A restaurant chain that runs and repairs its own machines needs a food serving robot: a self-driving waitress figure with one tray. Staff load it in the kitchen and choose a table; guests take their plates and send it home. It must save staff walking and look like a hostess, not a trolley.

Floors are tile or wood, often mopped, with door strips and short ramps. Nothing may be fixed to floor or ceiling. Tables stand up to 760 mm high and close together. Guests will lean on the robot and spill on it. The chain's technicians must be able to change a worn wheel or the battery in 20 minutes with hand tools.

The maker is a small builder of commercial equipment. It has no laminating room, and 80,000 euro for all moulds and jigs.

| Need | Target |
|---|---|
| Volume; factory cost | 300 a year; at most 3,500 euro |
| Height | 1,500 mm, give or take 20 |
| Width; length | at most 600; 800 mm |
| Turning on the spot | within a 1,100 mm circle |
| Payload | 10 kg |
| Flat area for plates | at least 360 x 230 mm |
| Tray height | 800 to 1,050 mm |
| Tray's reach beyond the base | at least 150 mm |
| Speed | at least 0.6 m/s |
| Ramp; door strip | 1 in 12; 6 mm square edge |
| Emergency stop, loaded, mopped ramps included | within 0.4 m |
| Must not overturn at | 80 N sideways at the shoulder; 250 N down on the tray's edge |
| Supply | 24 V, 50 W mean, 8 hours a charge |
| Mass | at most 65 kg |

---

**What the dining room asks**

I budget 50 kg for the robot, but the parts add up to an estimated 56, so I work with the heavier figure: 66 kg, or 650 N, with a full tray. Three cases size it: the loaded ramp, the emergency stop on a mopped ramp, and a guest leaning on the tray.

**Turning and standing between tables**

1. *The drive axle goes in the middle of the base.* The tray's corner then sweeps a radius of 459 mm. With the axle 200 mm further back it would sweep about 645, a 1,290 mm circle, which fails.

2. *Four castors carry the corners and two sprung wheels drive.* With rigid wheels, the foot of a 1 in 12 ramp lifts the front castors 14 mm and leaves the drive wheels about 7 mm in the air. My wheels swing 6 degrees each way on a 100 mm arm, about 10 mm. Each spring gives 58 N (41.5 mm at 1.39 N/mm). Through levers of 184 and 100 mm that makes 106 N at the wheel, and the drive unit's weight brings it to about 140. At the ramp's foot 105 N remain.

3. *Weight sits low and behind the axle.* The tray's middle is 276 mm ahead, so 10 kg tip forward with 27 N m. The battery and two steel blocks of 2.3 kg lie behind the axle. The bottom plate and middle deck are 5 mm steel. The top deck is aluminium, which saves about 3 kg higher up.

4. *Eight nylon glides stand 8 or 10 mm off the floor under the plate's rim.* They lie further out than castors can, because castors need room to swivel. A tipping robot lands on them. The two rear ones are the shorter: when the robot backs onto a 1 in 12 ramp, the floor rises 98 mm / 12 = 8.2 mm under them, and with 8 clear they would touch.

**Driving and stopping on a mopped floor**

5. *Each wheel has a 24 V, 60 W gearmotor of 25:1.* The loaded ramp takes 54 N, and rolling about 13, so 2.1 N m at each wheel of 127 mm. The drive gives 3.8 rated and 7.5 peak. Its top speed of 120 rpm makes 0.8 m/s; I limit it to 0.7. The gearbox shaft bears 140 N, or 190 at full upward travel and √((190 + 53)² + 118²) = 270 with the drive's peak pull, against 300 allowed, so the wheel sits directly on it.

6. *Spring-applied brakes close when power fails or the stop button is pressed.* 0.15 N m through 25:1 gives 3.75 N m a wheel, 118 N in all. That is 1.8 m/s², and 0.14 m from 0.7 m/s on a dry level floor. At a friction of 0.25 on the ramp only 63 N reach the floor, 9 more than the slope takes. Ramps are therefore driven at 0.3 m/s, which stops in 0.33 m.

7. *The suspension pivot lies low, 45 mm up.* Braking then takes only 45/100 of its own force off the wheels.

**A waitress that holds 10 kg all day**

8. *The arms are fixed.* Moving shoulders would hold 33 N m continuously (12.2 kg with the tray, at 276 mm), and add motors and current that neither the cost nor the 50 W allow.

9. *A steel column carries the load, and the skin carries none.* Two box tubes of 20 x 40 x 2 rise to the waist and one of 3 mm wall goes on to the neck. Dowels and an M8 tie rod join them, so once the head is off and the plug behind the back panel is pulled, one nut frees the upper body. Each arm is a bent S355 tube, 20 x 2.5. If one arm takes the whole 250 N lean and its share of the tray, its elbow sees 120 N m / 537 mm³ = 224 N/mm², or about 265 inside its bend, against 355. A 6 mm spring pin locks each arm without play; that case puts 6.0 kN on each shear plane, of 13.

10. *The tray is a stainless hoop with three folded rails, on four rubber cushions.* Its black ABS top lifts off for washing, and a lip all round sheds spills outside the hoop.

**Skin without laminating or steel moulds**

11. *The shells are vacuum-formed ABS, 3 and 4 mm.* Laminating isn't available. Injection moulds for 18 formed pieces, some half a metre tall, would far exceed 80,000 euro, while forming needs one-sided moulds. It asks for draft, so half shells lean in 2 degrees from their seams. Except at the head's removable back, seams are bonded, most of them over ABS strips, then filled and painted.

**Finding the way**

12. *A scanning lidar looks out of a slot from 175 to 212 mm high.* It needs no floor marks. The slot is closed behind, so three ultrasonic sensors look back and two drop sensors look down. Sensors under the tray watch table edges and the floor ahead. Staff choose the table on the screen in its back; a key on the tray sends it home.

**Making**

- Plates, decks, brackets: laser-cut S235 (top deck and head bracket aluminium), bent where needed; at least 5 mm where M5 is tapped.
- Column: sawn tube and laser-cut flanges, welded, then drilled or reamed and powder coated.
- Carriers: laser-cut 10 mm plate, bored for the gearbox; one shape serves both sides.
- Pillars, pins, sleeves, neck ring, spring seats, eyes: turned.
- Visor: formed black acrylic.
- Bought: gearmotors, wheels, castors, battery, lidar, computer, screen, buttons, connectors.

**Cables**

Leads from the base end in two coded plugs on the top deck. The trunk ends in one behind the back panel, and the head's lead in one at the neck. The plugs pass through the bushings in the plates. The tray's lead runs inside the left arm. No cable crosses an endless joint.

**Assembly**

1. Fit castors, glides, counterweights, battery and drive units to the bottom plate.
2. Add pillars, springs, and the middle deck with drivers and lidar.
3. Fit bumper, slot roof and top deck; run the bare base with test buttons plugged in.
4. Bolt on the lower column; lower the painted skirt over it.
5. Set the finished torso with its arms on the dowels; tighten the tie rod.
6. Fit head, tray, back panel, hatch and door.

**Service**

Castors unbolt from below. A drive wheel slides off its shaft and drops through its well. The battery leaves through the rear hatch. A door in the skirt reaches the top deck.

**Check**

| Target | Verdict |
|---|---|
| Height 1,500 mm | met, about 1,500 |
| Width 600, length 800 | met, about 510 and 700 |
| Turning circle 1,100 | met, 920 |
| Payload 10 kg | arms and column carry it, the spine at 33 N m / 2,800 mm³ = 12 N/mm² of 235; tray sag to be tested |
| Flat area 360 x 230 | met, about 369 x 234 |
| Tray height 800 to 1,050 | met, rim at 924; hands clear a 760 mm table by 76 |
| Reach 150 mm | met, 174 |
| Speed 0.6 m/s | met, 0.7 on the level; ramps are taken at 0.3, and people must be approached more slowly too |
| Ramp 1 in 12 | met dry; backing up or down one, the rear glides clear its foot by 10 - 8.2 = 1.8 mm; on a mopped ramp 79 N of grip against 67 needed, to be tested, but only 63 backwards, missed until the tyres grip better |
| Edge 6 mm | dry: an estimated 197 N of 236 climbs 7 mm, to be tested; mopped: missed, as 79 N of grip can't; softer tyres must reach a wet friction of 197 / (280 + 0.45 x 197) = 0.53, to be tested; backwards 197 / (280 - 0.45 x 197) = 1.03, missed even dry, so it must turn and cross forwards |
| Stop within 0.4 m | 0.33 by calculation, without the brakes' closing time, which has to be added, and the ramp speed cut if that passes 0.4; to be tested |
| 80 N at the shoulder | about 97 N by calculation at 56 kg, but 97 x 50 / 56 = 87 at 50; to be reworked at the weighed mass, with ballast if short, and tested |
| 250 N on the tray's edge | missed until the tray's corner has been worked out with the contact edge on it; estimated over 300 at the middle of the front edge at 56 kg (at 50 still to be worked out), where a tray 25 mm longer and 40 wider would take 300, and less at a corner; to be tested, with the waist's tie rod, which then holds 137 N m / 22 mm = 6.2 kN |
| 24 V, 50 W, 8 h | 24 V met; 24 x 20 Ah x 0.9 / 50 W = 8.6 h when new, under 8 once the pack has lost 8%; the mean draw has to be worked out and the pack sized for ageing, then tested |
| Mass 65 kg | estimated 50 to 56; to be weighed |
| 20-minute repairs | to be tested |
| Spills | lip, lapped waist and sealed covers shed them; the 2 mm gap round the lidar is open and needs a seal, then a test |
| 3,500 euro; 80,000 euro of tooling | not costed, which has to be done for 300 a year before release; fixed arms, formed shells, shared carriers and bought running gear serve them |

Two weaknesses are my trade-offs, and neither can stay. Because the sprung wheels take 280 N off the castors, the far pair carries only 135 N when empty. A push of about 33 N at 1.1 m lifts it, and the robot leans 4 to 8 degrees before the glides catch it, enough to spill soup. A roll bar between the carriers must keep that lean small, up to a push of at most (33 x 1.1 + 140 x 0.4) / 1.1 = 84 N; its stiffness has to be worked out so that no shaft bears over 300 with the drive's pull, as one takes 280 on the level without it, and a stiff bar would make that 190 + 140 = 330 with its wheel fully up. And the rigid base has no contact edge: it notices a collision only by the jolt or the motor current. Contact edges on the base and the tray's front must open the stop circuit; the tray's reach leaves the base's only 174 - 150 = 24 mm in front, against a stop of 0.14 m dry and 0.7² / (2 x 63 / 66) = 0.26 m mopped, so the robot must also approach people slowly enough to stop within the edges' give.

None of these changes, nor the softer tyres, nor the lidar's seal, is in the model below yet; all of them hold up release. So does the tray's corner, until it has been worked out under 250 N.

design.py (build123d, millimetres) builds the pieces and their assembly, and ends with product, the parts list, where each made piece names the folder of its shop programs. Its other words: bodies: what moves as one, the first standing still; joins: how the copies of a body hold; joints: a tree, each at 0 in the pose drawn; stops: copies that meet at the end of a range; couples: gears, screws, belts and cables; rolls: how it runs on the floor; springs: their two ends; cables: drawn only; order: each copy with the way it comes from, and how far; show: about six seconds of the product at work; along: threaded on before the wire is fixed; in_place: wound, tied or threaded where it sits; carries: the load of its use; yearly: how many are made in a year; spec: the ratings, loads, sizes and flows of such a product; drives: what moves each axis; tools: tool points with their payload; unit: two parts of one bought reducer or screw. Part 1 of 4:

FILE: design.py
"""Restaurant food serving robot: a rigid waitress figure with one tray, on a lidar-guided base with two sprung drive wheels.

The robot faces -y, its left is +x, and the origin lies on the floor under the middle of the drive axle.
The shells are cut from one skin and share that origin; the other pieces have their own.
"""
import functools
import math

from build123d import *


LOW = (Align.CENTER, Align.CENTER, Align.MIN)
HIGH = (Align.CENTER, Align.CENTER, Align.MAX)
SIDES = (1, -1)  # left, right

BASE_WALL, BODY_WALL = 4, 3
DRAFT = 2  # degrees by which a half shell leans in from its seam
SEAM, BOND = 0.15, 0.2  # bond line between two edges, and in a lap
STRIP_T, BAND_T, HEM_BAND = 2, 3, (280, 322)  # strips back the seams, and a band the hem
FLOAT = 1.5  # the skirt hangs on its ring alone: it has so much room at the slot's roof, round the waist plate and inside the torso's rim
FAR = 600  # a cut of this size passes through any shell
BODY_Y = -18  # the figure stands ahead of the axle
FRONT, BACK, LEFT, RIGHT = 270, 90, 0, 180  # angles round a section

# Control rows of a smooth body: z, half width, depth in front, depth behind, fullness in front and behind (2 is an ellipse)
RIM_Z, SLOT_FLOOR_Z, SLOT_ROOF_Z, HEM_Z, WAIST_Z, NECK_Z = 22, 175, 212, 296, 830, 1222
SKIRT_TOP_Z = WAIST_Z + 15  # the torso laps over the skirt and sheds water outward
BUMPER_ROWS = [(8, 256, 242, 277, 2.7, 2.7), (70, 254, 240, 275, 2.7, 2.7), (125, 249, 235, 269, 2.7, 2.7), (182, 241, 229, 260, 2.7, 2.7)]
HUMP_Y, TUB_EDGE = 20, 8  # the hump closes the lidar slot behind
HUMP_ROWS = [(160, 228, 102, 226, 2.4, 2.7), (180, 226, 100, 224, 2.4, 2.7), (200, 224, 98, 222, 2.4, 2.7), (220, 222, 96, 220, 2.4, 2.7)]
SKIRT_ROWS = [(195, 236, 207, 274, 2.5, 2.9), (300, 220, 193, 255, 2.5, 2.9), (420, 197, 172, 228, 2.4, 2.8), (560, 165, 140, 190, 2.4, 2.8),
              (700, 129, 100, 149, 2.4, 2.6), (780, 106, 77, 126, 2.5, 2.5), (875, 77, 53, 97, 2.5, 2.5)]
TORSO_ROWS = [(815, 97, 70, 116, 2.5, 2.5), (860, 92, 68, 114, 2.5, 2.6), (900, 88, 63, 110, 2.6, 2.8), (920, 90, 70, 106, 2.7, 3),
              (965, 125, 108, 92, 3, 3.8), (1030, 138, 156, 84, 3.2, 4), (1085, 140, 118, 84, 3.2, 4), (1130, 142, 80, 84, 3, 4),
              (1166, 145, 60, 76, 2.6, 3), (1178, 105, 55, 62, 2.3, 2.3), (1187, 58, 52, 53, 2, 2), (1198, 50, 50, 50, 2, 2), (1232, 50, 50, 50, 2, 2)]
# The head's rows run from its middle out to the ear pod's tip: x, half depth, height above and below, fullness
HEAD_Z, CHIN_Z = 1370, 1233
HEAD_ROWS = [(0, 132, 132, 152, 2.05, 2), (42, 128, 128, 143, 2.05, 2), (82, 105, 106, 113, 2.05, 2), (107, 70, 72, 74, 2, 2), (115, 52, 53, 53, 2, 2),
             (126, 49, 50, 50, 2, 2), (142, 37, 38, 38, 2, 2), (149, 17, 17, 17, 2, 2), (149, 6, 6, 6, 2, 2)]
# An arm's rows run from the fingertips to the shoulder: y and z of the upper outline, y and z of the lower, depth outside and inside, fullness
ARM_X, ARM_TOP = 164, 1161.5
ARM_ROWS = [(-346, 869, -346, 859, 6, 6, 2), (-346, 880, -346, 845, 22, 22, 2.3), (-322, 884, -322, 836, 33, 33, 2.5), (-270, 884, -270, 837, 33, 33, 2.5),
            (-220, 884, -220, 838, 25, 25, 2.3), (-170, 883, -170, 829, 27, 27, 2.3), (-100, 883, -100, 813, 31, 31, 2.3), (-68, 884, -40, 806, 32, 32, 2.3),
            (-55, 887, 16, 814, 33, 33, 2.3), (-51, 897, 29, 855, 32, 32, 2.3), (-51, 915, 29, 905, 32, 32, 2.3), (-53, 960, 31, 960, 32, 35, 2.3),
            (-63, 1040, 35, 1040, 33, 48, 2.3), (-69, 1105, 41, 1105, 34, 64, 2.3), (-66, 1143, 38, 1143, 32, 70, 2.3), (-42, 1162, 14, 1162, 14, 60, 2.2),
            (-22, 1162, -6, 1162, 6, 45, 2)]

# ---- Face
VISOR_Z, VISOR_W, VISOR_H, VISOR_R, VISOR_T = 1365, 202, 140, 16, 2  # it is bonded on the face
VISOR_BOW, VISOR_CROWN = 10, 7  # how far its sides, and its top and bottom, bulge past the corners
EYE_X, EYE_Z, EYE_D = 45, 1362, 20
EYE_HOLE = 16  # in the face
CAMERA_Z, CAMERA_L = HEAD_Z, 14  # the camera: its dark lens stands between the eyes, and is as large as they are
SPEAKER_X, SPEAKER_Z, GRILLE_D, GRILLE_PITCH = 31, 1342, 4, 6.5

# ---- Back: raised panel with the screen, power button, stop button
BACK_FLAT_Y, PANEL_Z, PANEL_W, PANEL_H, PANEL_RISE, PANEL_R = 52, 1066, 224, 156, 18, 12
PANEL_SCREWS = [(sx * 99, PANEL_Z + sz * 66) for sx in SIDES for sz in SIDES]
SCREEN_VIEW, SCREEN_SIZE, SCREEN_TAPE = (172, 108), (186, 122, 10), 0.6  # 8 inch touch screen
ACCESS_WINDOW = (170, 100)  # behind the panel
WAIST_FLAT_Y, RAMP_TOP_Z, RAMP_FOOT_Z = 89, 985, 920
FLAT_FOOT_Z, RUN_OUT = 860, 30  # the stop button's flat runs out above the rim, at so many degrees
STOP_Z, STOP_HOLE = 880, 22.3
POWER_D, KEY_D, BUTTON_PLAY, BUTTON_SEAL = 16, 12, 0.2, 0.15
RELEASE_X = -36  # the key that frees the brakes stands beside the power button

# ---- Tray
TRAY_Y, TRAY_W, TRAY_L, TRAY_Z, TRAY_H, TRAY_R = -275.5, 416, 281, 891, 33, 18  # TRAY_Z is its underside
TOP_T, TOP_DEPTH, TOP_RIM, TOP_SLOPE, TOP_EDGE = 3, 10, 10, 50, 5
LIP_H, LIP_DRAFT, LIP_PLAY = 9, 3, 2  # the top's lip hangs over the carrier all round: it locates the top, and spills drip off outside
CUSHION_Y, CUSHION_D, CUSHION_H = (-190, -305), 20, 20
WRIST_CABLE_Y, CABLE_HOLE = -154, 14  # the holes pass the lead's plug
SLEEVE_WALL, SLEEVE_SQUEEZE, WRIST_BORE = 2, 0.25, 11  # silicone sleeves seal the arms round the cushions and round the tray's lead
CUSHION_HOLE, WRIST_HOLE = (bore + 2 * (SLEEVE_WALL - SLEEVE_SQUEEZE) for bore in (CUSHION_D, WRIST_BORE))
DRAIN_D, DRAIN_X, DRAIN_Y, DRAIN_Z = 6, 10.5, -38, 812  # each half of an arm drains at the elbow's lowest point, beside the strip
SHOULDER_Z, SHOULDER_HOLE, ARM_CABLE_Y, ARM_CABLE_Z = 1100, 28, -34, 1070
SHOULDER_HOLE_AT = (0, SHOULDER_Z - 2)

# ---- Openings of the base cover and the skirt
LIDAR_Y, LIDAR_D = -124, 70
HUMP_OPENING, HUMP_OPENING_Y = (230, 250), 62
COVER_POSTS = [(sx * x, y) for x, y in ((150, -35), (145, 165)) for sx in SIDES]
BATTERY_DOOR = (120, 140)  # width, and height of its top
HATCH_W, HATCH_TOP, RIVET_HEAD, COVER_WASHER_T = 164, 163, 1, 1
HATCH_GAP = RIVET_HEAD + COVER_WASHER_T + SEAM  # hatch and door stop on the rivet nuts' heads by bonded washers, with their seals squeezed by 28 %
SEAL_W, SEAL_T, SEAL_EDGE = 6, 3, 0.5  # foam tape along the covers' very edges, so that no groove catches what runs down
HATCH_SCREWS = [*[(sx * 69, z) for sx in SIDES for z in (45, 140)], (0, 149)]
REAR_FITTINGS = {"breaker": (104, 125, 12.2), "fuse": (104, 88, 12.2), "charge fuse": (-104, 88, 12.2), "charge": (-104, 125, 16.2)}  # x, z, hole
RELEASE_FUSE_X = 45  # its holder stands in the hump, level with the sensor
REAR_SENSORS, HUMP_SENSOR_Z, REAR_SENSOR_HOLE = [(sx * 150, 125) for sx in SIDES], 191, 18.2  # the one in the hump looks straight back
SKIRT_SCREWS, SKIRT_PADS, SKIRT_SCREW_Z = [210, -210, 110, -110], [110, -110], 312  # x: screws in the rear half, rubber pads behind the front
DOOR_Z, DOOR_OPENING, DOOR_SIZE = 405, (180, 104), (230, 149)  # the service door over the top deck
DOOR_SCREWS = [(x, DOOR_Z + sz * z) for x, z in ((101, 45), (0, 60), (-101, 45)) for sz in SIDES]
CLEAR = {3: 3.4, 4: 4.5, 5: 5.5, 6: 6.6, 8: 9}  # clearance holes
RIVET_NUT_HOLE = 7


def level(rows, y=0):
    """A cage: for each row the front, widest and back point (y, z), then half width and the two fullnesses."""
    return tuple((y - front, z, y, z, y + back, z, half, *full) for z, half, front, back, *full in rows)


def bent(rows):
    """A cage from rows that give the front and the back point."""
    return tuple((y0, z0, (y0 + y1) / 2, (z0 + z1) / 2, y1, z1, half, n, n) for y0, z0, y1, z1, half, n in rows)


BUMPER, HUMP, SKIRT, TORSO = level(BUMPER_ROWS), level(HUMP_ROWS, HUMP_Y), level(SKIRT_ROWS, BODY_Y), level(TORSO_ROWS, BODY_Y)
HEAD = level([(-x, *rest) for x, *rest in HEAD_ROWS[:0:-1]] + HEAD_ROWS)
HEAD_PLANE = Plane((0, BODY_Y, HEAD_Z), x_dir=(0, -1, 0), z_dir=(1, 0, 0))  # the head is lofted from ear to ear
ARM_OUTSIDE = bent([(*r[:5], r[6]) for r in ARM_ROWS])
ARM_INSIDE = bent([(*r[:4], *r[5:]) for r in ARM_ROWS])


def blend(cage, t):
    """The row at t (0 to 1) on the cubic B-spline that the cage controls."""
    knots = [0] * 3 + list(range(len(cage) - 2)) + [len(cage) - 3] * 3
    t *= len(cage) - 3
    k = min(max(int(t), 0), len(cage) - 4)
    rows = cage[k:k + 4]
    for depth in (1, 2, 3):
        shares = [(t - knots[k + j]) / (knots[k + j + 4 - depth] - knots[k + j]) for j in range(depth, 4)]
        rows = [[u + (v - u) * share for u, v in zip(a, b)] for a, b, share in zip(rows, rows[1:], shares)]
    return rows[0]


def skin_point(cage, t, angle, inset=0.0, side=None):
    """The point at t along the body and at an angle round it, inset along the normal. side: the half whose draft it has."""
    if inset:
        round_it = skin_point(cage, t, angle + 0.5, 0, side) - skin_point(cage, t, angle - 0.5, 0, side)
        along_it = skin_point(cage, t + 1e-4, angle, 0, side) - skin_point(cage, t - 1e-4, angle, 0, side)
        return skin_point(cage, t, angle, 0, side) - round_it.cross(along_it).normalized() * inset
    y0, z0, y1, z1, y2, z2, half, n_front, n_back = blend(cage, t)
    c, s = math.cos(math.radians(angle)), math.sin(math.radians(angle))
    n = n_back if s > 0 else n_front
    r = (abs(c) ** n + abs(s) ** n) ** (-1 / n)
    u, v, length = r * c, r * s, math.hypot(y2 - y0, z2 - z0) / 2
    lean = math.tan(math.radians(DRAFT)) * (abs(v) if side is None else r * math.cos(math.radians(angle - side)))
    u, v = (u, v * (1 - lean * half / length)) if side in (LEFT, RIGHT) else (u * (1 - lean * length / half), v)
    y, z = (mid + v * (back - front) / 2 + v * v * ((back + front) / 2 - mid) for front, mid, back in ((y0, y1, y2), (z0, z1, z2)))
    return Vector(half * u, y, z)


@functools.cache
def skin(cage, inset=0.0, side=None, points=24):
    """The solid lofted through the cage's sections, inset by a wall. With side: that half only, a little past its seam."""
    count = max(4 * (len(cage) - 3), 6)
    angles = [BACK + 360 * j / points for j in range(points)] if side is None else [side + 210 * (j / points - 0.5) for j in range(points + 1)]
    sections = []
    for k in (0, 0.25, 0.55, *range(1, count), count - 0.55, count - 0.25, count):
        ring = [skin_point(cage, k / count, angle, inset, side) for angle in angles]
        if k in (0, count):  # the ends are flat
            way = (skin_point(cage, k / count, BACK) - skin_point(cage, k / count, FRONT)).cross(Vector(1, 0, 0)).normalized()
            height = skin_point(cage, k / count, angles[points // 2], inset, side).dot(way)
            ring = [p + way * (height - p.dot(way)) for p in ring]
        curve = Edge.make_spline(ring, periodic=side is None, parameters=list(range(points + 1)))
        sections.append(Wire([curve] if side is None else [curve, Edge.make_line(ring[-1], ring[0])]))
    return Solid.make_loft(sections)


def solve(error, low, high):
    """Where error() changes its sign between low and high."""
    for _ in range(30):
        mid = (low + high) / 2
        low, high = (mid, high) if (error(mid) > 0) == (error(low) > 0) else (low, mid)
    return low


def row_at(cage, z):
    return solve(lambda t: blend(cage, t)[3] - z, 0, 1)


def seat(cage, x, z, side):
    """The plane that touches a level body at x and z on its front or back, facing out, with its x level."""
    t = row_at(cage, z)
    angle = solve(lambda a: skin_point(cage, t, a).X - x, side - 90, side + 90)
    at = skin_point(cage, t, angle)
    out = at - skin_point(cage, t, angle, 1)
    return Plane(at, x_dir=Vector(0, 0, 1).cross(out), z_dir=out)


def face_seat(x, z):
    """The plane that touches the face at x and z."""
    t = row_at(HEAD, x)
    angle = solve(lambda a: skin_point(HEAD, t, a, 0, LEFT).Y - (HEAD_Z - z), -45, 45)
    at, under = (HEAD_PLANE.from_local_coords(skin_point(HEAD, t, angle, inset, LEFT)) for inset in (0, 1))
    return Plane(at, z_dir=at - under)


def block(x=(-FAR, FAR), y=(-FAR, FAR), z=(0, 3 * FAR)):
    return Solid.make_box(x[1] - x[0], y[1] - y[0], z[1] - z[0], Plane((x[0], y[0], z[0])))


def half_space(side, z):
    return block(y=(-FAR, BODY_Y - SEAM / 2) if side == FRONT else (BODY_Y + SEAM / 2, FAR), z=z)


HATCH_SEATS = [seat(BUMPER, x, z, BACK) for x, z in HATCH_SCREWS]
FITTING_SEATS = {name: seat(BUMPER, x, z, BACK) for name, (x, z, _) in REAR_FITTINGS.items()}
RELEASE_FUSE_SEAT = seat(HUMP, RELEASE_FUSE_X, HUMP_SENSOR_Z, BACK)
SENSOR_SEATS = [*[seat(BUMPER, x, z, BACK) for x, z in REAR_SENSORS], seat(HUMP, 0, HUMP_SENSOR_Z, BACK)]
SKIRT_SEATS, PAD_SEATS = ([seat(SKIRT, x, SKIRT_SCREW_Z, side) for x in xs] for xs, side in ((SKIRT_SCREWS, BACK), (SKIRT_PADS, FRONT)))
DOOR_SEAT, DOOR_SEATS = seat(SKIRT, 0, DOOR_Z, BACK), [seat(SKIRT, x, z, BACK) for x, z in DOOR_SCREWS]
EYE_SEATS, CAMERA_SEAT = [face_seat(sx * EYE_X, EYE_Z) for sx in SIDES], face_seat(0, CAMERA_Z)
POWER_SEAT = Plane((0, (BACK_FLAT_Y + WAIST_FLAT_Y) / 2, (RAMP_TOP_Z + RAMP_FOOT_Z) / 2), x_dir=(1, 0, 0),
                   z_dir=(0, RAMP_TOP_Z - RAMP_FOOT_Z, WAIST_FLAT_Y - BACK_FLAT_Y))
RELEASE_SEAT = POWER_SEAT.shift_origin(POWER_SEAT.origin + (RELEASE_X, 0, 0))
GRILLE = [(sx * SPEAKER_X + p.position.X, SPEAKER_Z + p.position.Y) for sx in SIDES for ring in range(4)
          for p in PolarLocations(ring * GRILLE_PITCH, max(6 * ring, 1))]


# ================================ Shells ================================

@functools.cache
def base_tub(inset):
    """The bumper with its hump, as one solid. Its lower edge is trimmed square"""
    with BuildPart() as tub:
        for cage, top in ((BUMPER, SLOT_FLOOR_Z), (HUMP, SLOT_ROOF_Z)):
            tier = skin(cage, inset, points=40) & block(z=(0, top - inset))
            add(tier.fillet(TUB_EDGE - inset, tier.edges().group_by(Axis.Z)[-1]))
    return tub.part


def make_bumper():
    with BuildPart() as bumper:
        add(base_tub(0) & block(z=(RIM_Z, FAR)))
        fillet(bumper.faces().filter_by(Plane.XY).sort_by(Axis.Z)[1].inner_wires()[0].edges(), 2)
        add(base_tub(BASE_WALL), mode=Mode.SUBTRACT)
        with BuildSketch(Plane.XY.offset(SLOT_FLOOR_Z - 10)):
            with Locations((0, LIDAR_Y)):
                Circle(LIDAR_D / 2 + 2)
            with Locations((0, HUMP_OPENING_Y)):
                RectangleRounded(*HUMP_OPENING, 20)
            with Locations(*COVER_POSTS):
                Circle(CLEAR[5] / 2)
        extrude(amount=60, mode=Mode.SUBTRACT)
        with BuildSketch(Plane.XZ.offset(-240)):
            Rectangle(BATTERY_DOOR[0], 2 * BATTERY_DOOR[1])
        extrude(amount=-60, mode=Mode.SUBTRACT)
        for place, d in bumper_holes():
            with Locations(place):
                Cylinder(d / 2, 20, mode=Mode.SUBTRACT)
    return bumper.part


def bumper_holes():
    return [*((place, RIVET_NUT_HOLE) for place in HATCH_SEATS), *((place, REAR_SENSOR_HOLE) for place in SENSOR_SEATS),
            *((FITTING_SEATS[name], d) for name, (_, _, d) in REAR_FITTINGS.items()), (RELEASE_FUSE_SEAT, REAR_FITTINGS["fuse"][2])]


def hatch_outline():
    with BuildSketch() as outline:
        with Locations((0, (RIM_Z + HATCH_TOP) / 2)):
            RectangleRounded(HATCH_W, HATCH_TOP - RIM_Z, 10)
    return outline.sketch


def make_hatch():
    with BuildPart() as hatch:
        with BuildSketch(Plane.XZ):
            add(hatch_outline())
        extrude(amount=-FAR)
        add(skin(BUMPER, -HATCH_GAP - BODY_WALL, BACK), mode=Mode.INTERSECT)
        add(skin(BUMPER, -HATCH_GAP, BACK), mode=Mode.SUBTRACT)
        add(block(y=(-FAR, 100)), mode=Mode.SUBTRACT)
        with Locations(*HATCH_SEATS):
            Cylinder(CLEAR[5] / 2, 20, mode=Mode.SUBTRACT)
    return hatch.part


def make_upper_tier():
    """The white tier over the lidar slot; with the skirt it makes one shell."""
    with BuildPart() as tier:
        add(skin(SKIRT, points=40) & block(z=(SLOT_ROOF_Z, HEM_Z - SEAM / 2)))
        add(skin(SKIRT, BASE_WALL, points=40), mode=Mode.SUBTRACT)
    return tier.part


def make_hem_band():
    """Laps the tier and both halves of the skirt from inside, and doubles the wall at the screws."""
    with BuildPart() as band:
        add(skin(SKIRT, BASE_WALL + BOND, points=80) & block(z=HEM_BAND))
        add(skin(SKIRT, BASE_WALL + BOND + BAND_T, points=40), mode=Mode.SUBTRACT)
        with Locations(*SKIRT_SEATS):
            Cylinder(CLEAR[5] / 2, 20, mode=Mode.SUBTRACT)
    return band.part


def skirt_half(side):
    with BuildPart() as skirt:
        add(skin(SKIRT, 0, side) & half_space(side, (HEM_Z + SEAM / 2, SKIRT_TOP_Z)))
        add(skin(SKIRT, BASE_WALL, side), mode=Mode.SUBTRACT)
        if side == BACK:
            with BuildSketch(Plane.XZ):
                add(door_opening())
            extrude(amount=-FAR, mode=Mode.SUBTRACT)
            for place, d in skirt_holes():
                with Locations(place):
                    Cylinder(d / 2, 20, mode=Mode.SUBTRACT)
    return skirt.part


def skirt_holes():
    return [*((place, CLEAR[5]) for place in SKIRT_SEATS), *((place, RIVET_NUT_HOLE) for place in DOOR_SEATS)]


def door_opening():
    with BuildSketch() as opening:
        with Locations((0, DOOR_Z)):
            RectangleRounded(*DOOR_OPENING, 20)
    return opening.sketch


def door_outline():
    with BuildSketch() as outline:
        RectangleRounded(*DOOR_SIZE, 10)
    return outline.sketch


def make_door():
    """Origin on the skirt, under the door's middle."""
    with BuildPart() as door:
        extrude(door_outline(), amount=40, both=True)
        add(DOOR_SEAT.to_local_coords(skin(SKIRT, -HATCH_GAP - BODY_WALL, BACK)), mode=Mode.INTERSECT)
        add(DOOR_SEAT.to_local_coords(skin(SKIRT, -HATCH_GAP, BACK)), mode=Mode.SUBTRACT)
        with Locations(*[DOOR_SEAT.location.inverse() * place.location for place in DOOR_SEATS]):
            Cylinder(CLEAR[5] / 2, 20, mode=Mode.SUBTRACT)
    return door.part


def make_skirt_front():
    return skirt_half(FRONT)


def make_skirt_back():
    return skirt_half(BACK)


def make_torso_front():
    with BuildPart() as torso:
        add(skin(TORSO, 0, FRONT) & half_space(FRONT, (WAIST_Z, NECK_Z - 1)))
        add(skin(TORSO, BODY_WALL, FRONT), mode=Mode.SUBTRACT)
        with Locations(Plane.YZ * Pos(ARM_CABLE_Y, ARM_CABLE_Z)):  # the tray's cable passes under the left shoulder
            Cylinder(CABLE_HOLE / 2, ARM_X, align=LOW, mode=Mode.SUBTRACT)
    return torso.part


def torso_back_body(inset):
    """The rear half with the flats that seat the panel, the power button and the stop button."""
    drop = inset * math.tan(math.atan2(WAIST_FLAT_Y - BACK_FLAT_Y, RAMP_TOP_Z - RAMP_FOOT_Z) / 2)
    flat, foot = WAIST_FLAT_Y - inset, FLAT_FOOT_Z - inset * math.tan(math.radians(RUN_OUT / 2))
    with BuildPart() as body:
        add(skin(TORSO, inset, BACK))
        with BuildSketch(Plane.YZ) as flats:
            Polygon((BACK_FLAT_Y - inset, 1300), (BACK_FLAT_Y - inset, RAMP_TOP_Z - drop), (flat, RAMP_FOOT_Z - drop), (flat, foot),
                    (200, foot - (200 - flat) / math.tan(math.radians(RUN_OUT))), (200, 1300), align=None)
            fillet(flats.vertices().sort_by(Axis.Y)[1:4:2], 12 + inset)
        extrude(amount=200, both=True, mode=Mode.SUBTRACT)
    return body.part


def make_torso_back():
    with BuildPart() as torso:
        add(torso_back_body(0) & half_space(BACK, (WAIST_Z, NECK_Z - 1)))
        add(torso_back_body(BODY_WALL), mode=Mode.SUBTRACT)
        with BuildSketch(Plane.XZ.offset(-30)):
            with Locations((0, PANEL_Z)):
                RectangleRounded(*ACCESS_WINDOW, 10)
            with Locations(*PANEL_SCREWS):
                Circle(CLEAR[4] / 2)
            with Locations((0, STOP_Z)):
                Circle(STOP_HOLE / 2)
        extrude(amount=-100, mode=Mode.SUBTRACT)
        for place, d in button_holes():
            with Locations(place):
                Cylinder(d / 2, 20, mode=Mode.SUBTRACT)
        with Locations(Plane.YZ * Pos(*SHOULDER_HOLE_AT)):  # the arm supports pass under the shoulders
            Hole(SHOULDER_HOLE / 2)
    return torso.part


def button_holes():
    return [(POWER_SEAT, POWER_D + BUTTON_PLAY), (RELEASE_SEAT, KEY_D + BUTTON_PLAY)]


def panel_body(inset, foot=0):
    """The raised panel, standing on z = 0 and reaching foot below it."""
    lean = math.tan(math.radians(5))
    less = 2 * (inset - foot * lean)
    with BuildPart() as body:
        with BuildSketch(Plane.XY.offset(-foot)):
            RectangleRounded(PANEL_W - less, PANEL_H - less, PANEL_R - less / 2)
        extrude(amount=PANEL_RISE - inset + foot, taper=5)
        fillet(body.edges().group_by(Axis.Z)[-1], 6 - inset)
    return body.part


def make_back_panel():
    with BuildPart() as panel:
        add(panel_body(0, -SEAM))
        add(panel_body(BODY_WALL), mode=Mode.SUBTRACT)
        with BuildSketch(Plane.XY.offset(PANEL_RISE)):
            RectangleRounded(SCREEN_VIEW[0] + 2, SCREEN_VIEW[1] + 2, 4)
            with Locations(*[(x, z - PANEL_Z) for x, z in PANEL_SCREWS]):
                Circle(CLEAR[4] / 2)
        extrude(amount=-2 * BODY_WALL, mode=Mode.SUBTRACT)
    return panel.part


@functools.cache
def arm_half(cage, side):
    """A half of the left arm, with its seam on x = 0, and without the hole for the tray's lead."""
    with BuildPart() as arm:
        add(skin(cage, 0, side, 16) & block(x=(SEAM / 2, FAR) if side == LEFT else (-FAR, -SEAM / 2), z=(0, ARM_TOP)))
        add(skin(cage, BODY_WALL, side, 16), mode=Mode.SUBTRACT)
        with Locations(*[(0, y, TRAY_Z) for y in CUSHION_Y]):
            Cylinder(CUSHION_HOLE / 2, 20, align=HIGH, mode=Mode.SUBTRACT)
        with Locations((DRAIN_X if side == LEFT else -DRAIN_X, DRAIN_Y, DRAIN_Z)):
            Cylinder(DRAIN_D / 2, 20, mode=Mode.SUBTRACT)
        if side == RIGHT:  # the shoulder is faired onto the torso
            add(Pos(-ARM_X, 0, 0) * skin(TORSO, -SEAM, points=48), mode=Mode.SUBTRACT)
    return arm.part


def with_wrist_hole(half):
    with BuildPart() as arm:
        add(half)
        with Locations((0, WRIST_CABLE_Y, TRAY_Z)):
            Cylinder(WRIST_HOLE / 2, 20, align=HIGH, mode=Mode.SUBTRACT)
    return arm.part


def make_left_arm_outer():
    return with_wrist_hole(arm_half(ARM_OUTSIDE, LEFT))


def make_left_arm_inner():
    return with_wrist_hole(arm_half(ARM_INSIDE, RIGHT))


def make_right_arm_outer():
    return mirror(arm_half(ARM_OUTSIDE, LEFT), Plane.YZ)


def make_right_arm_inner():
    return mirror(arm_half(ARM_INSIDE, RIGHT), Plane.YZ)


def head_body(inset, side):
    return HEAD_PLANE * skin(HEAD, inset, LEFT if side == FRONT else RIGHT, 20)


def visor_outline():
    """The visor seen from the front: a barrel with round corners."""
    w, h = VISOR_W / 2, VISOR_H / 2
    corners = [(sx * (w - VISOR_BOW), VISOR_Z + sz * (h - VISOR_CROWN)) for sx, sz in ((1, -1), (1, 1), (-1, 1), (-1, -1))]
    with BuildSketch() as outline:
        with BuildLine():
            for k, middle in enumerate(((0, VISOR_Z - h), (w, VISOR_Z), (0, VISOR_Z + h), (-w, VISOR_Z))):
                ThreePointArc(corners[k - 1], middle, corners[k])
        make_face()
        fillet(outline.vertices(), VISOR_R)
    return outline.sketch


def head_half(side):
    with BuildPart() as head:
        add(head_body(0, side) & half_space(side, (CHIN_Z + SEAM / 2, 3 * FAR)))
        add(head_body(BODY_WALL, side), mode=Mode.SUBTRACT)
        if side == FRONT:
            with Locations(*EYE_SEATS, CAMERA_SEAT):
                Cylinder(EYE_HOLE / 2, 20, mode=Mode.SUBTRACT)
        else:
            with BuildSketch(Plane.XZ.offset(-BODY_Y)):
                with Locations(*GRILLE):
                    Circle(GRILLE_D / 2)
                with Locations((0, HEAD_Z)):  # one screw holds the rear half on the strips of the front
                    Circle(CLEAR[5] / 2)
            extrude(amount=-200, mode=Mode.SUBTRACT)
    return head.part


def make_head_front():
    return head_half(FRONT)


def make_head_back():
    return head_half(BACK)


def make_visor():
    with BuildPart() as visor:
        with BuildSketch(Plane.XZ.offset(-BODY_Y)):
            add(visor_outline())
        extrude(amount=200)
        add(head_body(-BOND - VISOR_T, FRONT), mode=Mode.INTERSECT)
        add(head_body(-BOND, FRONT), mode=Mode.SUBTRACT)
        with Locations(*EYE_SEATS, CAMERA_SEAT):
            Cylinder(EYE_D / 2, 20, mode=Mode.SUBTRACT)
    return visor.part


def tray_body(inset):
    """The room under the tray top's face, or under its underside, inset by the wall. Its rim lies at z = 0."""
    depth, grow = 2 * TOP_DEPTH, inset * math.tan(math.radians(90 - TOP_SLOPE) / 2)
    less = inset - (depth - LIP_H) * math.tan(math.radians(LIP_DRAFT))
    with BuildPart() as body:
        with BuildSketch(Plane.XY.offset(-depth)):
            RectangleRounded(TRAY_W - 2 * less, TRAY_L - 2 * less, TRAY_R - less)
        extrude(amount=depth - inset, taper=LIP_DRAFT)
        fillet(body.edges().group_by(Axis.Z)[-1], TOP_EDGE - inset)
        with BuildSketch(Plane.XY.offset(-inset)):
            RectangleRounded(TRAY_W - 2 * (TOP_RIM - grow), TRAY_L - 2 * (TOP_RIM - grow), 20 + grow)
        extrude(amount=-TOP_DEPTH, taper=TOP_SLOPE, mode=Mode.SUBTRACT)
        fillet(body.faces().filter_by(Plane.XY).sort_by(Axis.Z)[1].edges(), 4 + inset)
    return body.part


def make_tray_top():
    with BuildPart() as top:
        add(tray_body(0))
        add(tray_body(TOP_T), mode=Mode.SUBTRACT)
        with BuildSketch(Plane.XY.offset(-LIP_H)):
            Rectangle(FAR, FAR)
            RectangleRounded(TRAY_W - TOP_RIM, TRAY_L - TOP_RIM, TRAY_R - TOP_RIM / 2, mode=Mode.SUBTRACT)
        extrude(amount=-2 * TOP_DEPTH, mode=Mode.SUBTRACT)
    return top.part


# ================================ Sizes of the inside ================================

PITCH = {3: 0.5, 4: 0.7, 5: 0.8, 6: 1, 8: 1.25}
TAP_DRILL = {3: 2.5, 4: 3.3, 5: 4.2, 6: 5, 8: 6.8}
DRILL_POINT = 0.3  # height of a 118 degree point, by the diameter
LEAD_IN = 0.5
SHEET_T, SHEET_R = 3, 3  # brackets, and the radius inside their bends
GROMMET_HOLE, STANDOFF_HOLE, STANDOFF_L, BOARD_T = 20, 4.2, 10, 1.6
# The harness parts at the top deck and on the spine, behind the back panel, in connectors of one kind. Their plugs pass lengthwise through the bushings in the plates
CONNECTOR, CONNECTOR_SCREWS, CONNECTOR_EARS, PLUG, PLUG_NOSE, PLUG_HOLE = (28, 44, 14), 56, 3, (24, 40, 12), (20, 36, 9), 38
LEAD_PLUG_D, LEAD_PLUG_L, LEAD_CLIP = 10, 40, (16, 16, 14)  # small round connectors in clips part it at each brake and at the neck


def mirrored(*points):
    return [(sx * x, y) for sx in SIDES for x, y in points]


def grid(x, y, at=(0, 0)):
    """The corners of a rectangle; a side of 0 gives two points."""
    return sorted({(at[0] + sx * x / 2, at[1] + sy * y / 2) for sx in SIDES for sy in SIDES})


def circle(d, count, start, at=(0, 0)):
    angles = [math.radians(start + 360 * k / count) for k in range(count)]
    return [(at[0] + d / 2 * math.cos(a), at[1] + d / 2 * math.sin(a)) for a in angles]


# ---- Chassis: a bottom plate and two decks on pillars
PLATE_Z, PLATE_T, PLATE_GAP = 20, 5, 2  # all three are thick enough to be tapped M5
PILLAR_L, PILLAR_AF, PILLAR_THREAD = 128, 19, 23
PILLARS = mirrored((85, -52), (85, 88))
PLATE_TOP = PLATE_Z + PLATE_T
MIDDLE_Z = PLATE_TOP + PILLAR_L
MIDDLE_TOP = MIDDLE_Z + PLATE_T
DECK_Z = MIDDLE_TOP + PILLAR_L
DECK_TOP = DECK_Z + PLATE_T
MIDDLE_SIZE, MIDDLE_Y, ROOF_T = (384, 270), 65, 3
DECK_D, DECK_Y, RING_W, TAB_W = 392, 14, 20, 20
HEM_WALL, SKIRT_PAD_H, SKIRT_PAD_SQUEEZE = BASE_WALL + BOND + BAND_T, 3, 0.4
TAB_SEATS = [*[place.offset(-HEM_WALL - RIVET_HEAD - SEAM) for place in SKIRT_SEATS], *[place.offset(-HEM_WALL - SKIRT_PAD_H + SKIRT_PAD_SQUEEZE) for place in PAD_SEATS]]
DECK_WINDOWS, DECK_WINDOW_D = [(-136, -6), *mirrored((115, -78))], 52
POST_L = SLOT_ROOF_Z - BASE_WALL - MIDDLE_TOP
MIDDLE_GROMMETS = mirrored((58, -53), (92, 180))
DECK_GROMMETS, DECK_CONNECTORS = mirrored((96, 132)), mirrored((128, 72))
BRAKE_CONNECTORS, SENSOR_SPLITTER, SENSOR_SPLITTER_AT = mirrored((100, 20)), (64, 20, 14), (-30, 188)  # on the middle deck

# ---- Castors, each under a hat bracket, as far out as it can swivel inside the bumper. They are bolted from below, through their wells.
# With 10 kg on the tray all four stay down to 1.8 m/s2 of braking, which is the most that the brakes give; the drivers keep to 0.8
CASTORS, HAT_BEARINGS = mirrored((110, -181), (156, 176)), (-69, 45)  # the left hats face outward at these angles
HATS = [Pos(*at) * Rot(0, 0, sx * (bearing - 90)) for at, (sx, bearing) in zip(CASTORS, [(sx, bearing) for sx in SIDES for bearing in HAT_BEARINGS])]
CASTOR_D, CASTOR_W, CASTOR_H, CASTOR_TRAIL, CASTOR_PLATE, CASTOR_BOLTS = 50, 20, 70, 14, 60, 48
CASTOR_T, CASTOR_HUB, CASTOR_RACE, CASTOR_RACE_H, CASTOR_WELL, WELL_MOUTH = 2, 25, 40, 8, 86, 56
HAT_L, HAT_W, HAT_R, HAT_SCREWS, CLINCH_HOLE = 136, 66, 15, (118, 32), 8.7

# ---- Against tipping: two counterweights beside the battery balance the tray, and eight glides stand under the plate's rim, 8 clear of the floor, or 10 at the rear.
# Pushed or leant on, the robot settles on them after 4 to 8 degrees. To overturn it takes over 300 N down on the middle of the loaded tray's front edge, less at its corner, or about 97 N sideways at the shoulder
WEIGHT, WEIGHTS, WEIGHT_SCREWS = (30, 140, 70), mirrored((70, 172)), 100
GLIDES, GLIDE_D, GLIDE_H, GLIDE_WEB = mirrored((42, -221), (222, -100), (226, 100)), 30, 12, 5
REAR_GLIDES, REAR_GLIDE_H = mirrored((68, 250)), 10  # the foot of a ramp of 1 in 12 rises 8.2 under them

# ---- Two drop sensors look down through the plate, and run 79 ahead of the rear castors as the robot backs
DROP_SENSORS, DROP_SENSOR_HOLE, DROP_SENSOR_L = mirrored((100, 241)), 12.2, 26

# ---- Drive unit: stations along the axle, from the middle outward. The wheel sits on the gearbox's shaft, which is rated for 300 N of side load
TRACK, WHEEL_D, TYRE_W, HUB_D, HUB_L, HUB_WASHER_T = 400, 127, 34, 103, 32, 4
AXLE_Z = WHEEL_D / 2
GEAR_RATIO, GEAR_SQUARE, GEAR_L, GEAR_OFFSET, GEAR_BOSS = 25, 80, 42, 15, 34  # 80 mm gearhead face
GEAR_SHAFT, SHAFT_L, SHAFT_COLLAR, SHAFT_THREAD, GEAR_SCREWS = 15, 35, 20, 16, circle(94, 4, 45, (GEAR_OFFSET, 0))
MOTOR_D, MOTOR_L, ROTOR_D, BRAKE_D, BRAKE_L, ENCODER_D, ENCODER_L = 72, 74, 30, 46, 25, 56, 18
CARRIER_X, CARRIER_T = 173, 10
GEAR_X, HUB_X = CARRIER_X - CARRIER_T / 2, (TRACK - TYRE_W) / 2
MOTOR_X = GEAR_X - GEAR_L
KEY_W, KEY_L, KEY_SEAT, KEY_TOP, KEY_Z = 5, 16, 4.5, 9.8, 25  # DIN 6885 on a shaft of 15
WELLS = [((210, 0), (60, 132)), ((157, 14), (70, 68))]  # middle and size: the wheel slides off its shaft and drops out through the first; carrier and gearbox dip into the second

# ---- Suspension: the carrier swings on a low pin ahead of the axle, between two rubber stops.
# Each wheel bears 140 N and 4.7 N more for each mm that it rises; at the foot of a ramp of 1 in 12 it keeps 105 N.
# Loaded, it climbs a square edge of 7 with 197 N of the drives' 236, at a friction of 0.53, and stands on that ramp at a friction of 0.21
PIVOT_Y, PIVOT_Z, SWING, PIN_D, SLEEVE_D, SLEEVE_L, BUSH_D, NOSE = -100, 45, 6, 10, 18, 60, 12, 15
FORK_T, FORK_GAP, FORK_W, FORK_SCREWS = 4, 62.5, 40, (24, 24)
PIN_L, PIN_HEAD, PIN_HEAD_T, PIN_GROOVE = FORK_GAP + 2 * FORK_T + 0.5, 16, 3, (8, 1.05)  # groove for DIN 6799, 8
SPRING_Y, SPRING_D, SPRING_WIRE, SPRING_COILS, SPRING_FREE = 84, 28, 2.2, 10, 103
SEAT_T, SEAT_H, SEAT_THREAD, STOP_H = 4, 12, 10, 20
TAIL, CARRIER_TOP = (1.7, 20), 57.5  # heights over the axle at which the stops meet the carrier
UP_STOPS = mirrored((GEAR_X, 0))  # over the carrier's inner face, clear of the tyre
SPRING_Z = AXLE_Z + TAIL[1] + SEAT_T
SPRING_L = MIDDLE_Z - SEAT_T - SPRING_Z

# ---- Battery and electrics. A unit: place, size of its case, and its screws apart along x and y
BATTERY, BATTERY_Y = (104, 170, 110), 145
PAD, PAD_SQUEEZE = (60, 12, 3), 0.5
CLAMP_W, CLAMP_LIP, CLAMP_FOOT, CLAMP_SCREWS = 60, 18, 26, mirrored((18, 16))
LIDAR_H, LIDAR_SCREWS, LIDAR_BRACKET_SCREWS = 42, grid(40, 40, (0, LIDAR_Y)), mirrored((28, -60))
UNITS = {"Motor driver": ([(38, 20), (-38, 20)], (68, 96, 32), (40, 108)), "Motor relay": ([(36, 110), (-36, 110)], (44, 32, 36), (56, 0)),
         "Terminal block": ([(0, 165)], (84, 22, 18), (96, 0)), "Converter": ([(-142, 112)], (44, 46, 22), (56, 0)),
         "Computer": ([(0, -110)], (116, 76, 38), (128, 0)), "Amplifier": ([(128, -10)], (40, 56, 20), (0, 68)),
         "Charge diode": ([(-125, 90)], (28, 42, 18), (0, 54))}
MIDDLE_UNITS, DECK_UNITS, UNIT_FLANGE = ("Motor driver", "Motor relay", "Terminal block", "Converter"), ("Computer", "Amplifier"), 2
BOARD_SIZE, BOARD_Y, BOARD_SCREWS = (120, 64), 139, grid(111, 55)
BOARD_Z = DECK_Z + STANDOFF_L
BOARD_PLUGS = {"supply": (44, -25), "drivers": (30, -25), "relays": (11, -25), "brakes": (-7, -25), "release": (-20, -25), "rear sensors": (-38, -25),
               "trunk": (8, 25), "stop": (37, 25), "computer": (-36, 25), "charger": (-24, 25)}


def unit_screws(*names):
    return [p for name in names for at in UNITS[name][0] for p in grid(*UNITS[name][2], at)]


# ---- Frame: two weldments of box tube, dowelled together at the waist. A tie rod through the spine clamps them, so that its nut is reached at the neck
FLANGE_T, TUBE, UPRIGHT_WALL, SPINE_WALL, TUBE_R, UPRIGHT_X = 6, (20, 40), 2, 3, 4, 45
FOOT_SIZE, FOOT_Y, FOOT_WINDOW, FOOT_WINDOW_Y = (200, 170), 18, (110, 44), 60
WAIST_JOINT_Z, WAIST_FLANGE, WAIST_WINDOW, TRUNK_AT = 820, (112, 56), ((0, -54), (80, 28)), (30, 54)
TIE_AT, TIE_L, TIE_TOP = (0, -6), 430, NECK_Z + 13
DOWELS, DOWEL_D, DOWEL_SLIP = mirrored((UPRIGHT_X, 0)), 6, 6.2
UPRIGHT_Z, SPINE_Z = DECK_TOP + FLANGE_T, WAIST_JOINT_Z + FLANGE_T
UPRIGHT_L, SPINE_L = WAIST_JOINT_Z - FLANGE_T - UPRIGHT_Z, NECK_Z - FLANGE_T - SPINE_Z
NECK_PLATE_D, NECK_HOLE, NECK_HOLE_Y = 92, 14, -13  # the plate centres the neck
STRAP_W, STRAP_T, STRAP_L, STRAP_Z = 24, 4, 212, sorted({z for _, z in PANEL_SCREWS})
SOCKET_D, SOCKET_L, SOCKET_BORE, CROSS_X, CROSS_HOLE, GRUB_X = 32, 80, 20.25, 40, 6, 74
ARM_PIN_L, ARM_PIN_WALL, ARM_PIN_TAPER, ARM_PIN_SLOT = 30, 1.2, 1.3, 0.72  # a spring pin to ISO 8752 grips the cross holes of socket and support, and keeps the tray level without play
CONNECTOR_Z = 1052  # on the spine's back, behind the panel
SUPPORT_D, SUPPORT_WALL, SUPPORT_R, SUPPORT_ROOT, SUPPORT_TIP = 20, 2.5, 40, TUBE[0] / 2 + 0.5, -314  # the rated load bends its tip 2.2 down, with 7 of room in the hand
HAND_PLATE_W, STUD_HOLE, FLOOR_T = 24, 8, 3
RAIL_Z = TRAY_Z + FLOOR_T
HAND_PLATE_Z = RAIL_Z - CUSHION_H - FLANGE_T
FOREARM_Z = HAND_PLATE_Z - SUPPORT_D / 2

# ---- Head
NECK_D, HEAD_BORE, HEAD_SPIGOT, HEAD_BASE_H = 100, 46, 76, 14
NECK_SCREWS, HEAD_SCREWS = circle(60, 4, 45)[:2], circle(60, 4, 45)[2:]  # the rear two go through to the neck plate, and are reached with the back of the head off
BRACKET_W, BRACKET_R, BRACKET_FLOOR, EYE_WALL_Y, SPEAKER_WALL_Y = 56, 4, 31, -114, 78
BRACKET_Z = NECK_Z + HEAD_BASE_H
EYE_BOARD, EYE_BOARD_SHIFT, EYE_SCREWS = (34, 40), 5, 31
EYE_BOARD_Y = EYE_WALL_Y + SHEET_T / 2 - STANDOFF_L
SPEAKER_CUT, SPEAKER_SCREWS, HEAD_POST_L, POST_TAB_W = 48, 42, 30, 24
BROW_Z, NECK_CONNECTOR_Y = 1423, 40  # the face's post is bonded behind the brow; the connector lies across the bracket's rear slope
FACE_POST_SEAT = face_seat(0, BROW_Z).offset(-BODY_WALL - BOND - HEAD_POST_L)

# ---- Tray
TRAY_T, BAND_H, BAND_R = 1.5, 26, 12  # the carrier is the bright band round the tray
BAND = [size - 2 * (TOP_T + LIP_PLAY) for size in (TRAY_W, TRAY_L)]
RAIL_Y, RAIL_W, RAIL_L, RAIL_H = (*CUSHION_Y, -341), 30, BAND[0] - 2 * TRAY_T, TRAY_H - FLOOR_T - TOP_DEPTH - TOP_T
DUCT, DUCT_WALL, DUCT_ENDS, RAIL_NOTCH = 10, 0.8, (-170, -357), (11, 10)  # the tray's lead lies in a closed duct on the hoop, in notches of the rails
DUCT_X, DUCT_Z = (RAIL_L - DUCT) / 2, RAIL_Z + RAIL_H - RAIL_NOTCH[1] + DUCT / 2 + 0.5
CUSHIONS = [(sx * ARM_X, y) for sx in SIDES for y in CUSHION_Y]
WRIST_SLEEVE_Z, WRIST_SLEEVE_L = 878, 19
TRAY_SENSOR, SENSOR_SCREWS, SENSOR_CABLE_HOLE = (0, -397), 20, 6.5  # it shows under the front edge
FLOOR_SENSORS, FLOOR_SENSOR_TILT = mirrored((100, -379)), 15  # they watch the floor from the bumper to 0.7 m ahead of it, for feet and for steps down
RETURN_KEY, SPLITTER, SPLITTER_AT = (BAND[0] / 2, -383, RAIL_Z + 9.5), (30, 30, 14), (150, -383)


# ================================ Made pieces of the inside ================================

def holes(points, d):
    with Locations(*points):
        Circle(d / 2, mode=Mode.SUBTRACT)


def turned(*corners):
    """The half section of a round piece, from corners of diameter, z and, where the edge is broken, its chamfer."""
    with BuildSketch(Plane.XZ) as section:
        Polygon(*[(d / 2, z) for d, z, *_ in corners], align=None)
        for d, z, size in (corner for corner in corners if len(corner) == 3):
            chamfer(section.vertices().sort_by_distance((d / 2, z, 0))[0], size)
    return section.sketch


def blind_thread(size, depth):
    """The room of a blind tapped hole that goes down from z = 0."""
    core, floor = TAP_DRILL[size], -depth - 3 * PITCH[size]
    with BuildPart() as room:
        revolve(turned((0, 0), (size, 0), (size, -depth), (core, -depth), (core, floor), (0, floor - DRILL_POINT * core)))
    return room.part


def strip(corners, t=SHEET_T, radius=SHEET_R):
    """The section of a bent sheet on the XZ plane, from the corners of its mid line. radius: inside, for all bends or a list."""
    points, radii = [Vector(corner) for corner in corners], radius if isinstance(radius, list) else [radius] * len(corners)
    normals = [Vector(0, 0, 1).cross(b - a).normalized() for a, b in zip(points, points[1:])]
    mitres = [(a + b) / (1 + a.dot(b)) * t / 2 for a, b in zip([normals[0], *normals], [*normals, normals[-1]])]
    with BuildSketch(Plane.XZ) as section:
        Polygon(*[p - m for p, m in zip(points, mitres)], *[p + m for p, m in zip(points, mitres)][::-1], align=None)
        for corner, mitre, before, after, inside in zip(points[1:], mitres[1:], normals, normals[1:], radii):
            inward = mitre * math.copysign(1, before.cross(after).Z)
            fillet(section.vertices().sort_by_distance(corner + inward)[0], inside)
            fillet(section.vertices().sort_by_distance(corner - inward)[0], inside + t)
    return section.sketch


def both_sides(*corners):
    """Corners from the middle out to +x, with their mirror images before them."""
    return [(-x, z) for x, z in corners[::-1]] + list(corners)


def section(cage, z, inset, arcs):
    """A body's outline at a height, inset along its normal, as a ring of arcs."""
    t = solve(lambda t: skin_point(cage, t, LEFT, inset).Z - z, 0.01, 0.99)
    rim = [tuple(skin_point(cage, t, 180 * k / arcs, inset))[:2] for k in range(2 * arcs + 1)]
    with BuildSketch() as outline:
        with BuildLine():
            for k in range(0, 2 * arcs, 2):
                ThreePointArc(*rim[k:k + 3])
        make_face()
    return outline.sketch


# A strip behind a seam: body, angle of the seam, stretch along the body, number of its straight runs, the shell's wall, bond line at its edges, its width
SEAM_STRIPS = {"Skirt strip": (SKIRT, LEFT, (0.125, 0.925), 6, BASE_WALL, 0.1, 24), "Side strip": (TORSO, LEFT, (0.04, 0.45), 10, BODY_WALL, 0.15, 24),
               "Shoulder strip": (TORSO, LEFT, (0.58, 0.92), 10, BODY_WALL, 0.25, 16), "Elbow strip": (ARM_OUTSIDE, BACK, (0.22, 0.88), 18, BODY_WALL, 0.25, 14),
               "Arm strip": (ARM_OUTSIDE, FRONT, (0.62, 0.88), 8, BODY_WALL, 0.05, 12), "Crown strip": (HEAD, FRONT, (0.3, 0.7), 8, BODY_WALL, 0.2, 20),
               "Cheek strip": (HEAD, BACK, (0.615, 0.71), 3, BODY_WALL, 0.15, 20)}


def behind_seam(cage, t, seam, wall, bond, width):
    """The middle of a strip whose edges lie a bond line inside both halves, in the seam's plane."""
    at = skin_point(cage, t, seam, wall, (seam + 90) % 360)
    across, inward = Vector(0, 1, 0).rotate(Axis.Z, seam), skin_point(cage, t, seam, wall + 1) - skin_point(cage, t, seam, wall)
    inward, sink = (inward - across * inward.dot(across)).normalized(), []
    for way in SIDES:
        def beside(angle):
            return skin_point(cage, t, angle, wall, (seam + 90 * way) % 360) - at
        sink.append(beside(solve(lambda angle: way * beside(angle).dot(across) - width / 2, seam, seam + 60 * way)).dot(inward))
    p = at + inward * (max(sink) + bond + STRIP_T / 2)
    return Vector(p.Z, HEAD_Z - p.Y) if cage == HEAD else Vector(p.X if seam == LEFT else p.Y, p.Z)


def strip_line(name):
    """The corners of a strip's mid line, and the radii of its bends: each is as wide as the runs beside it allow."""
    cage, seam, (start, end), runs, *sizes = SEAM_STRIPS[name]
    on = [behind_seam(cage, start + (end - start) * k / runs, seam, *sizes) for k in range(runs + 1)]
    line = [on[0], *[b + (b * 2 - a - c) / 8 for a, b, c in zip(on, on[1:], on[2:])], on[-1]]
    return line, [math.floor((min((b - a).length, (c - b).length) / 2 - STRIP_T) / math.tan(math.radians((b - a).get_angle(c - b)) / 2))
                  for a, b, c in zip(line, line[1:], line[2:])]


@functools.cache
def seam_strip(name):
    """It is bonded into one half first, and guides the other."""
    line, radii = strip_line(name)
    with BuildPart() as part:
        extrude(strip(line, STRIP_T, radii), amount=SEAM_STRIPS[name][-1] / 2, both=True)
    return part.part


def make_skirt_strip():
    return seam_strip("Skirt strip")


def make_side_strip():
    return seam_strip("Side strip")


def make_shoulder_strip():
    return seam_strip("Shoulder strip")


def make_elbow_strip():
    return seam_strip("Elbow strip")


def make_arm_strip():
    return seam_strip("Arm strip")


def make_crown_strip():
    return seam_strip("Crown strip")


def make_cheek_strip():
    return seam_strip("Cheek strip")

def make_bottom_plate():
    with BuildPart() as plate:
        with BuildSketch():
            add(section(BUMPER, PLATE_TOP, BASE_WALL + PLATE_GAP, 12))
            for middle, size in WELLS:
                with Locations(*mirrored(middle)):
                    RectangleRounded(*size, 6, mode=Mode.SUBTRACT)
            with Locations(*HATS):
                Circle(CASTOR_WELL / 2, mode=Mode.SUBTRACT)
                Rectangle(WELL_MOUTH, CASTOR_WELL, align=(Align.CENTER, Align.MIN), mode=Mode.SUBTRACT)
            holes(PILLARS + weight_screws(), CLEAR[8])
            holes(DROP_SENSORS, DROP_SENSOR_HOLE)
            holes(on_hats(*HAT_SCREWS) + fork_screws() + clamp_screws() + mirrored((CARRIER_X, SPRING_Y)) + GLIDES + REAR_GLIDES, 5)
            holes(unit_screws("Charge diode"), 4)
        extrude(amount=PLATE_T)
    return plate.part


def on_hats(along, across):
    """The corners of a rectangle on each hat bracket."""
    return [tuple((hat * Pos(*p)).position)[:2] for hat in HATS for p in grid(along, across)]


def fork_screws():
    return [p for at in mirrored((CARRIER_X, PIVOT_Y)) for p in grid(*FORK_SCREWS, at)]


def clamp_screws():
    return [(x, BATTERY_Y + way * (BATTERY[1] / 2 + out)) for way in (-1, 1) for x, out in CLAMP_SCREWS]


def weight_screws():
    return [p for at in WEIGHTS for p in grid(0, WEIGHT_SCREWS, at)]


def make_counterweight():
    """Flat bar, standing on its edge."""
    with BuildPart() as weight:
        Box(*WEIGHT, align=LOW)
        with Locations(*[Pos(*at) * Rot(180, 0, 0) for at in grid(0, WEIGHT_SCREWS)]):
            add(blind_thread(8, PILLAR_THREAD), mode=Mode.SUBTRACT)
    return weight.part


def make_middle_deck():
    with BuildPart() as deck:
        with BuildSketch():
            with Locations((0, MIDDLE_Y)):
                RectangleRounded(*MIDDLE_SIZE, 35)
            holes(PILLARS, CLEAR[8])
            holes(MIDDLE_GROMMETS, GROMMET_HOLE)
            holes(COVER_POSTS + LIDAR_BRACKET_SCREWS + UP_STOPS + mirrored((CARRIER_X, SPRING_Y)), 5)
            holes(unit_screws(*MIDDLE_UNITS), 4)
        extrude(amount=PLATE_T)
    return deck.part


def board_screws():
    return [(x, y + BOARD_Y) for x, y in BOARD_SCREWS]


@functools.cache
def ring_tabs():
    """For each screw and pad of the skirt: a level plane at the tab's root on the ring, with x outwards, and the tab's mid line on its XZ plane."""
    tabs = []
    for place in TAB_SEATS:
        hole, out = place.origin - place.z_dir * SHEET_T / 2, Vector(place.z_dir.X, place.z_dir.Y).normalized()
        corner, tip = hole - place.y_dir * ((hole.Z - DECK_TOP - SHEET_T / 2) / place.y_dir.Z), hole + place.y_dir * TAB_W / 2
        reach = solve(lambda s: (corner - out * s - Vector(0, DECK_Y, corner.Z)).length - (DECK_D - RING_W) / 2, 0, 100)
        root = Plane(corner - out * reach - Vector(0, 0, corner.Z), x_dir=out)
        tabs.append((root, [(0, SHEET_T / 2), (reach, SHEET_T / 2), (root.to_local_coords(tip).X, tip.Z - DECK_TOP)]))
    return tabs


def ring_screws():
    return [(root.origin.X, root.origin.Y) for root, _ in ring_tabs()]


def deck_connector_screws():
    return [p for at in DECK_CONNECTORS for p in grid(0, CONNECTOR_SCREWS, at)]


def make_top_deck():
    """Aluminium, which keeps the weight low."""
    with BuildPart() as deck:
        with BuildSketch():
            with Locations((0, DECK_Y)):
                Circle(DECK_D / 2)
            holes(PILLARS, CLEAR[8])
            holes(DECK_GROMMETS, PLUG_HOLE)
            holes(deck_connector_screws(), 3)
            holes(ring_screws(), 5)
            holes(unit_screws(*DECK_UNITS), 4)
            holes(board_screws(), STANDOFF_HOLE)
            holes(DECK_WINDOWS, DECK_WINDOW_D)
        extrude(amount=PLATE_T)
    return deck.part


def make_skirt_ring():
    with BuildPart() as ring:
        with BuildSketch():
            with Locations((0, DECK_Y)):
                Circle(DECK_D / 2)
                Circle(DECK_D / 2 - RING_W, mode=Mode.SUBTRACT)
        extrude(amount=SHEET_T)
        for root, line in ring_tabs():
            extrude(root * strip(line), amount=TAB_W / 2, both=True)
        with Locations(*[Pos(0, 0, -DECK_TOP) * place.location for place in TAB_SEATS[:len(SKIRT_SEATS)]]):
            Cylinder(RIVET_NUT_HOLE / 2, 10, mode=Mode.SUBTRACT)
        with Locations(*ring_screws()):
            Hole(CLEAR[5] / 2)
    return ring.part


def make_pillar():
    with BuildPart() as pillar:
        with BuildSketch():
            RegularPolygon(PILLAR_AF / 2, 6, major_radius=False)
        extrude(amount=PILLAR_L)
        revolve(turned((0, 0), (PILLAR_AF + 4, 0, 2.5), (PILLAR_AF + 4, PILLAR_L, 2.5), (0, PILLAR_L)), mode=Mode.INTERSECT)
        with Locations(Pos(0, 0, PILLAR_L), Rot(180, 0, 0)):
            add(blind_thread(8, PILLAR_THREAD), mode=Mode.SUBTRACT)
    return pillar.part


def make_slot_roof():
    """Closes the upper tier from below, and is screwed down on the hump."""
    with BuildPart() as roof:
        with BuildSketch():
            add(section(SKIRT, SLOT_ROOF_Z + ROOF_T, BASE_WALL + FLOAT, 18))
            with Locations((0, HUMP_OPENING_Y)):
                RectangleRounded(*HUMP_OPENING, 20, mode=Mode.SUBTRACT)
            holes(COVER_POSTS, CLEAR[5])
        extrude(amount=ROOF_T)
    return roof.part


def make_castor_bracket():
    leg, top = (CASTOR_WELL + SHEET_T) / 2, CASTOR_H - PLATE_TOP + SHEET_T / 2
    with BuildPart() as hat:
        extrude(strip(both_sides((leg, top), (leg, SHEET_T / 2), (HAT_L / 2, SHEET_T / 2))), amount=HAT_W / 2, both=True)
        fillet(hat.edges().filter_by(Axis.Z).filter_by(lambda e: abs(e.center().X) > HAT_L / 2 - 1), HAT_R)
        with Locations(*grid(*HAT_SCREWS)):
            Hole(CLEAR[5] / 2)
        with Locations(*grid(CASTOR_BOLTS, CASTOR_BOLTS)):
            Hole(CLINCH_HOLE / 2)
    return hat.part


def make_battery_clamp():
    """Its web lies on the battery's end at x = 0."""
    web, top = SHEET_T / 2, BATTERY[2] + PAD[2] - PAD_SQUEEZE + SHEET_T / 2
    with BuildPart() as clamp:
        extrude(strip([(-CLAMP_LIP, top), (web, top), (web, SHEET_T / 2), (CLAMP_FOOT, SHEET_T / 2)]), amount=CLAMP_W / 2, both=True)
        with Locations(*[(out, across) for across, out in CLAMP_SCREWS]):
            Hole(CLEAR[5] / 2)
    return clamp.part


def make_lidar_bracket():
    with BuildPart() as bracket:
        with BuildSketch():
            with Locations((0, LIDAR_Y + 17)):
                RectangleRounded(76, 110, 8)
            holes(LIDAR_SCREWS, CLEAR[3])
            holes(LIDAR_BRACKET_SCREWS, CLEAR[5])
        extrude(amount=SHEET_T)
    return bracket.part


def make_pivot_bracket():
    leg, height = (FORK_GAP + FORK_T) / 2, PIVOT_Z - PLATE_TOP
    with BuildPart() as fork:
        extrude(strip(both_sides((leg, FORK_T / 2), (leg, height + 15)), FORK_T, FORK_T), amount=FORK_W / 2, both=True)
        fillet(fork.edges().filter_by(Axis.X).group_by(Axis.Z)[-1], 12)
        with Locations(*grid(*FORK_SCREWS)):
            Hole(CLEAR[5] / 2)
        with Locations(Plane.YZ * Pos(0, height)):
            Hole(PIN_D / 2)  # reamed in line after bending
    return fork.part


def make_pivot_pin():
    d, (groove, width) = PIN_D - 0.05, PIN_GROOVE
    with BuildPart() as pin:
        revolve(turned((0, PIN_HEAD_T), (PIN_HEAD, PIN_HEAD_T, LEAD_IN), (PIN_HEAD, 0), (d, 0), (d, -PIN_L), (groove, -PIN_L), (groove, -PIN_L - width),
                       (d, -PIN_L - width), (d, -PIN_L - 4, LEAD_IN), (0, -PIN_L - 4)))
    return pin.part


def make_pivot_sleeve():
    with BuildPart() as sleeve:
        revolve(turned(*[(d, end * SLEEVE_L / 2, LEAD_IN) for d, end in ((BUSH_D, -1), (SLEEVE_D, -1), (SLEEVE_D, 1), (BUSH_D, 1))]))
    return sleeve.part
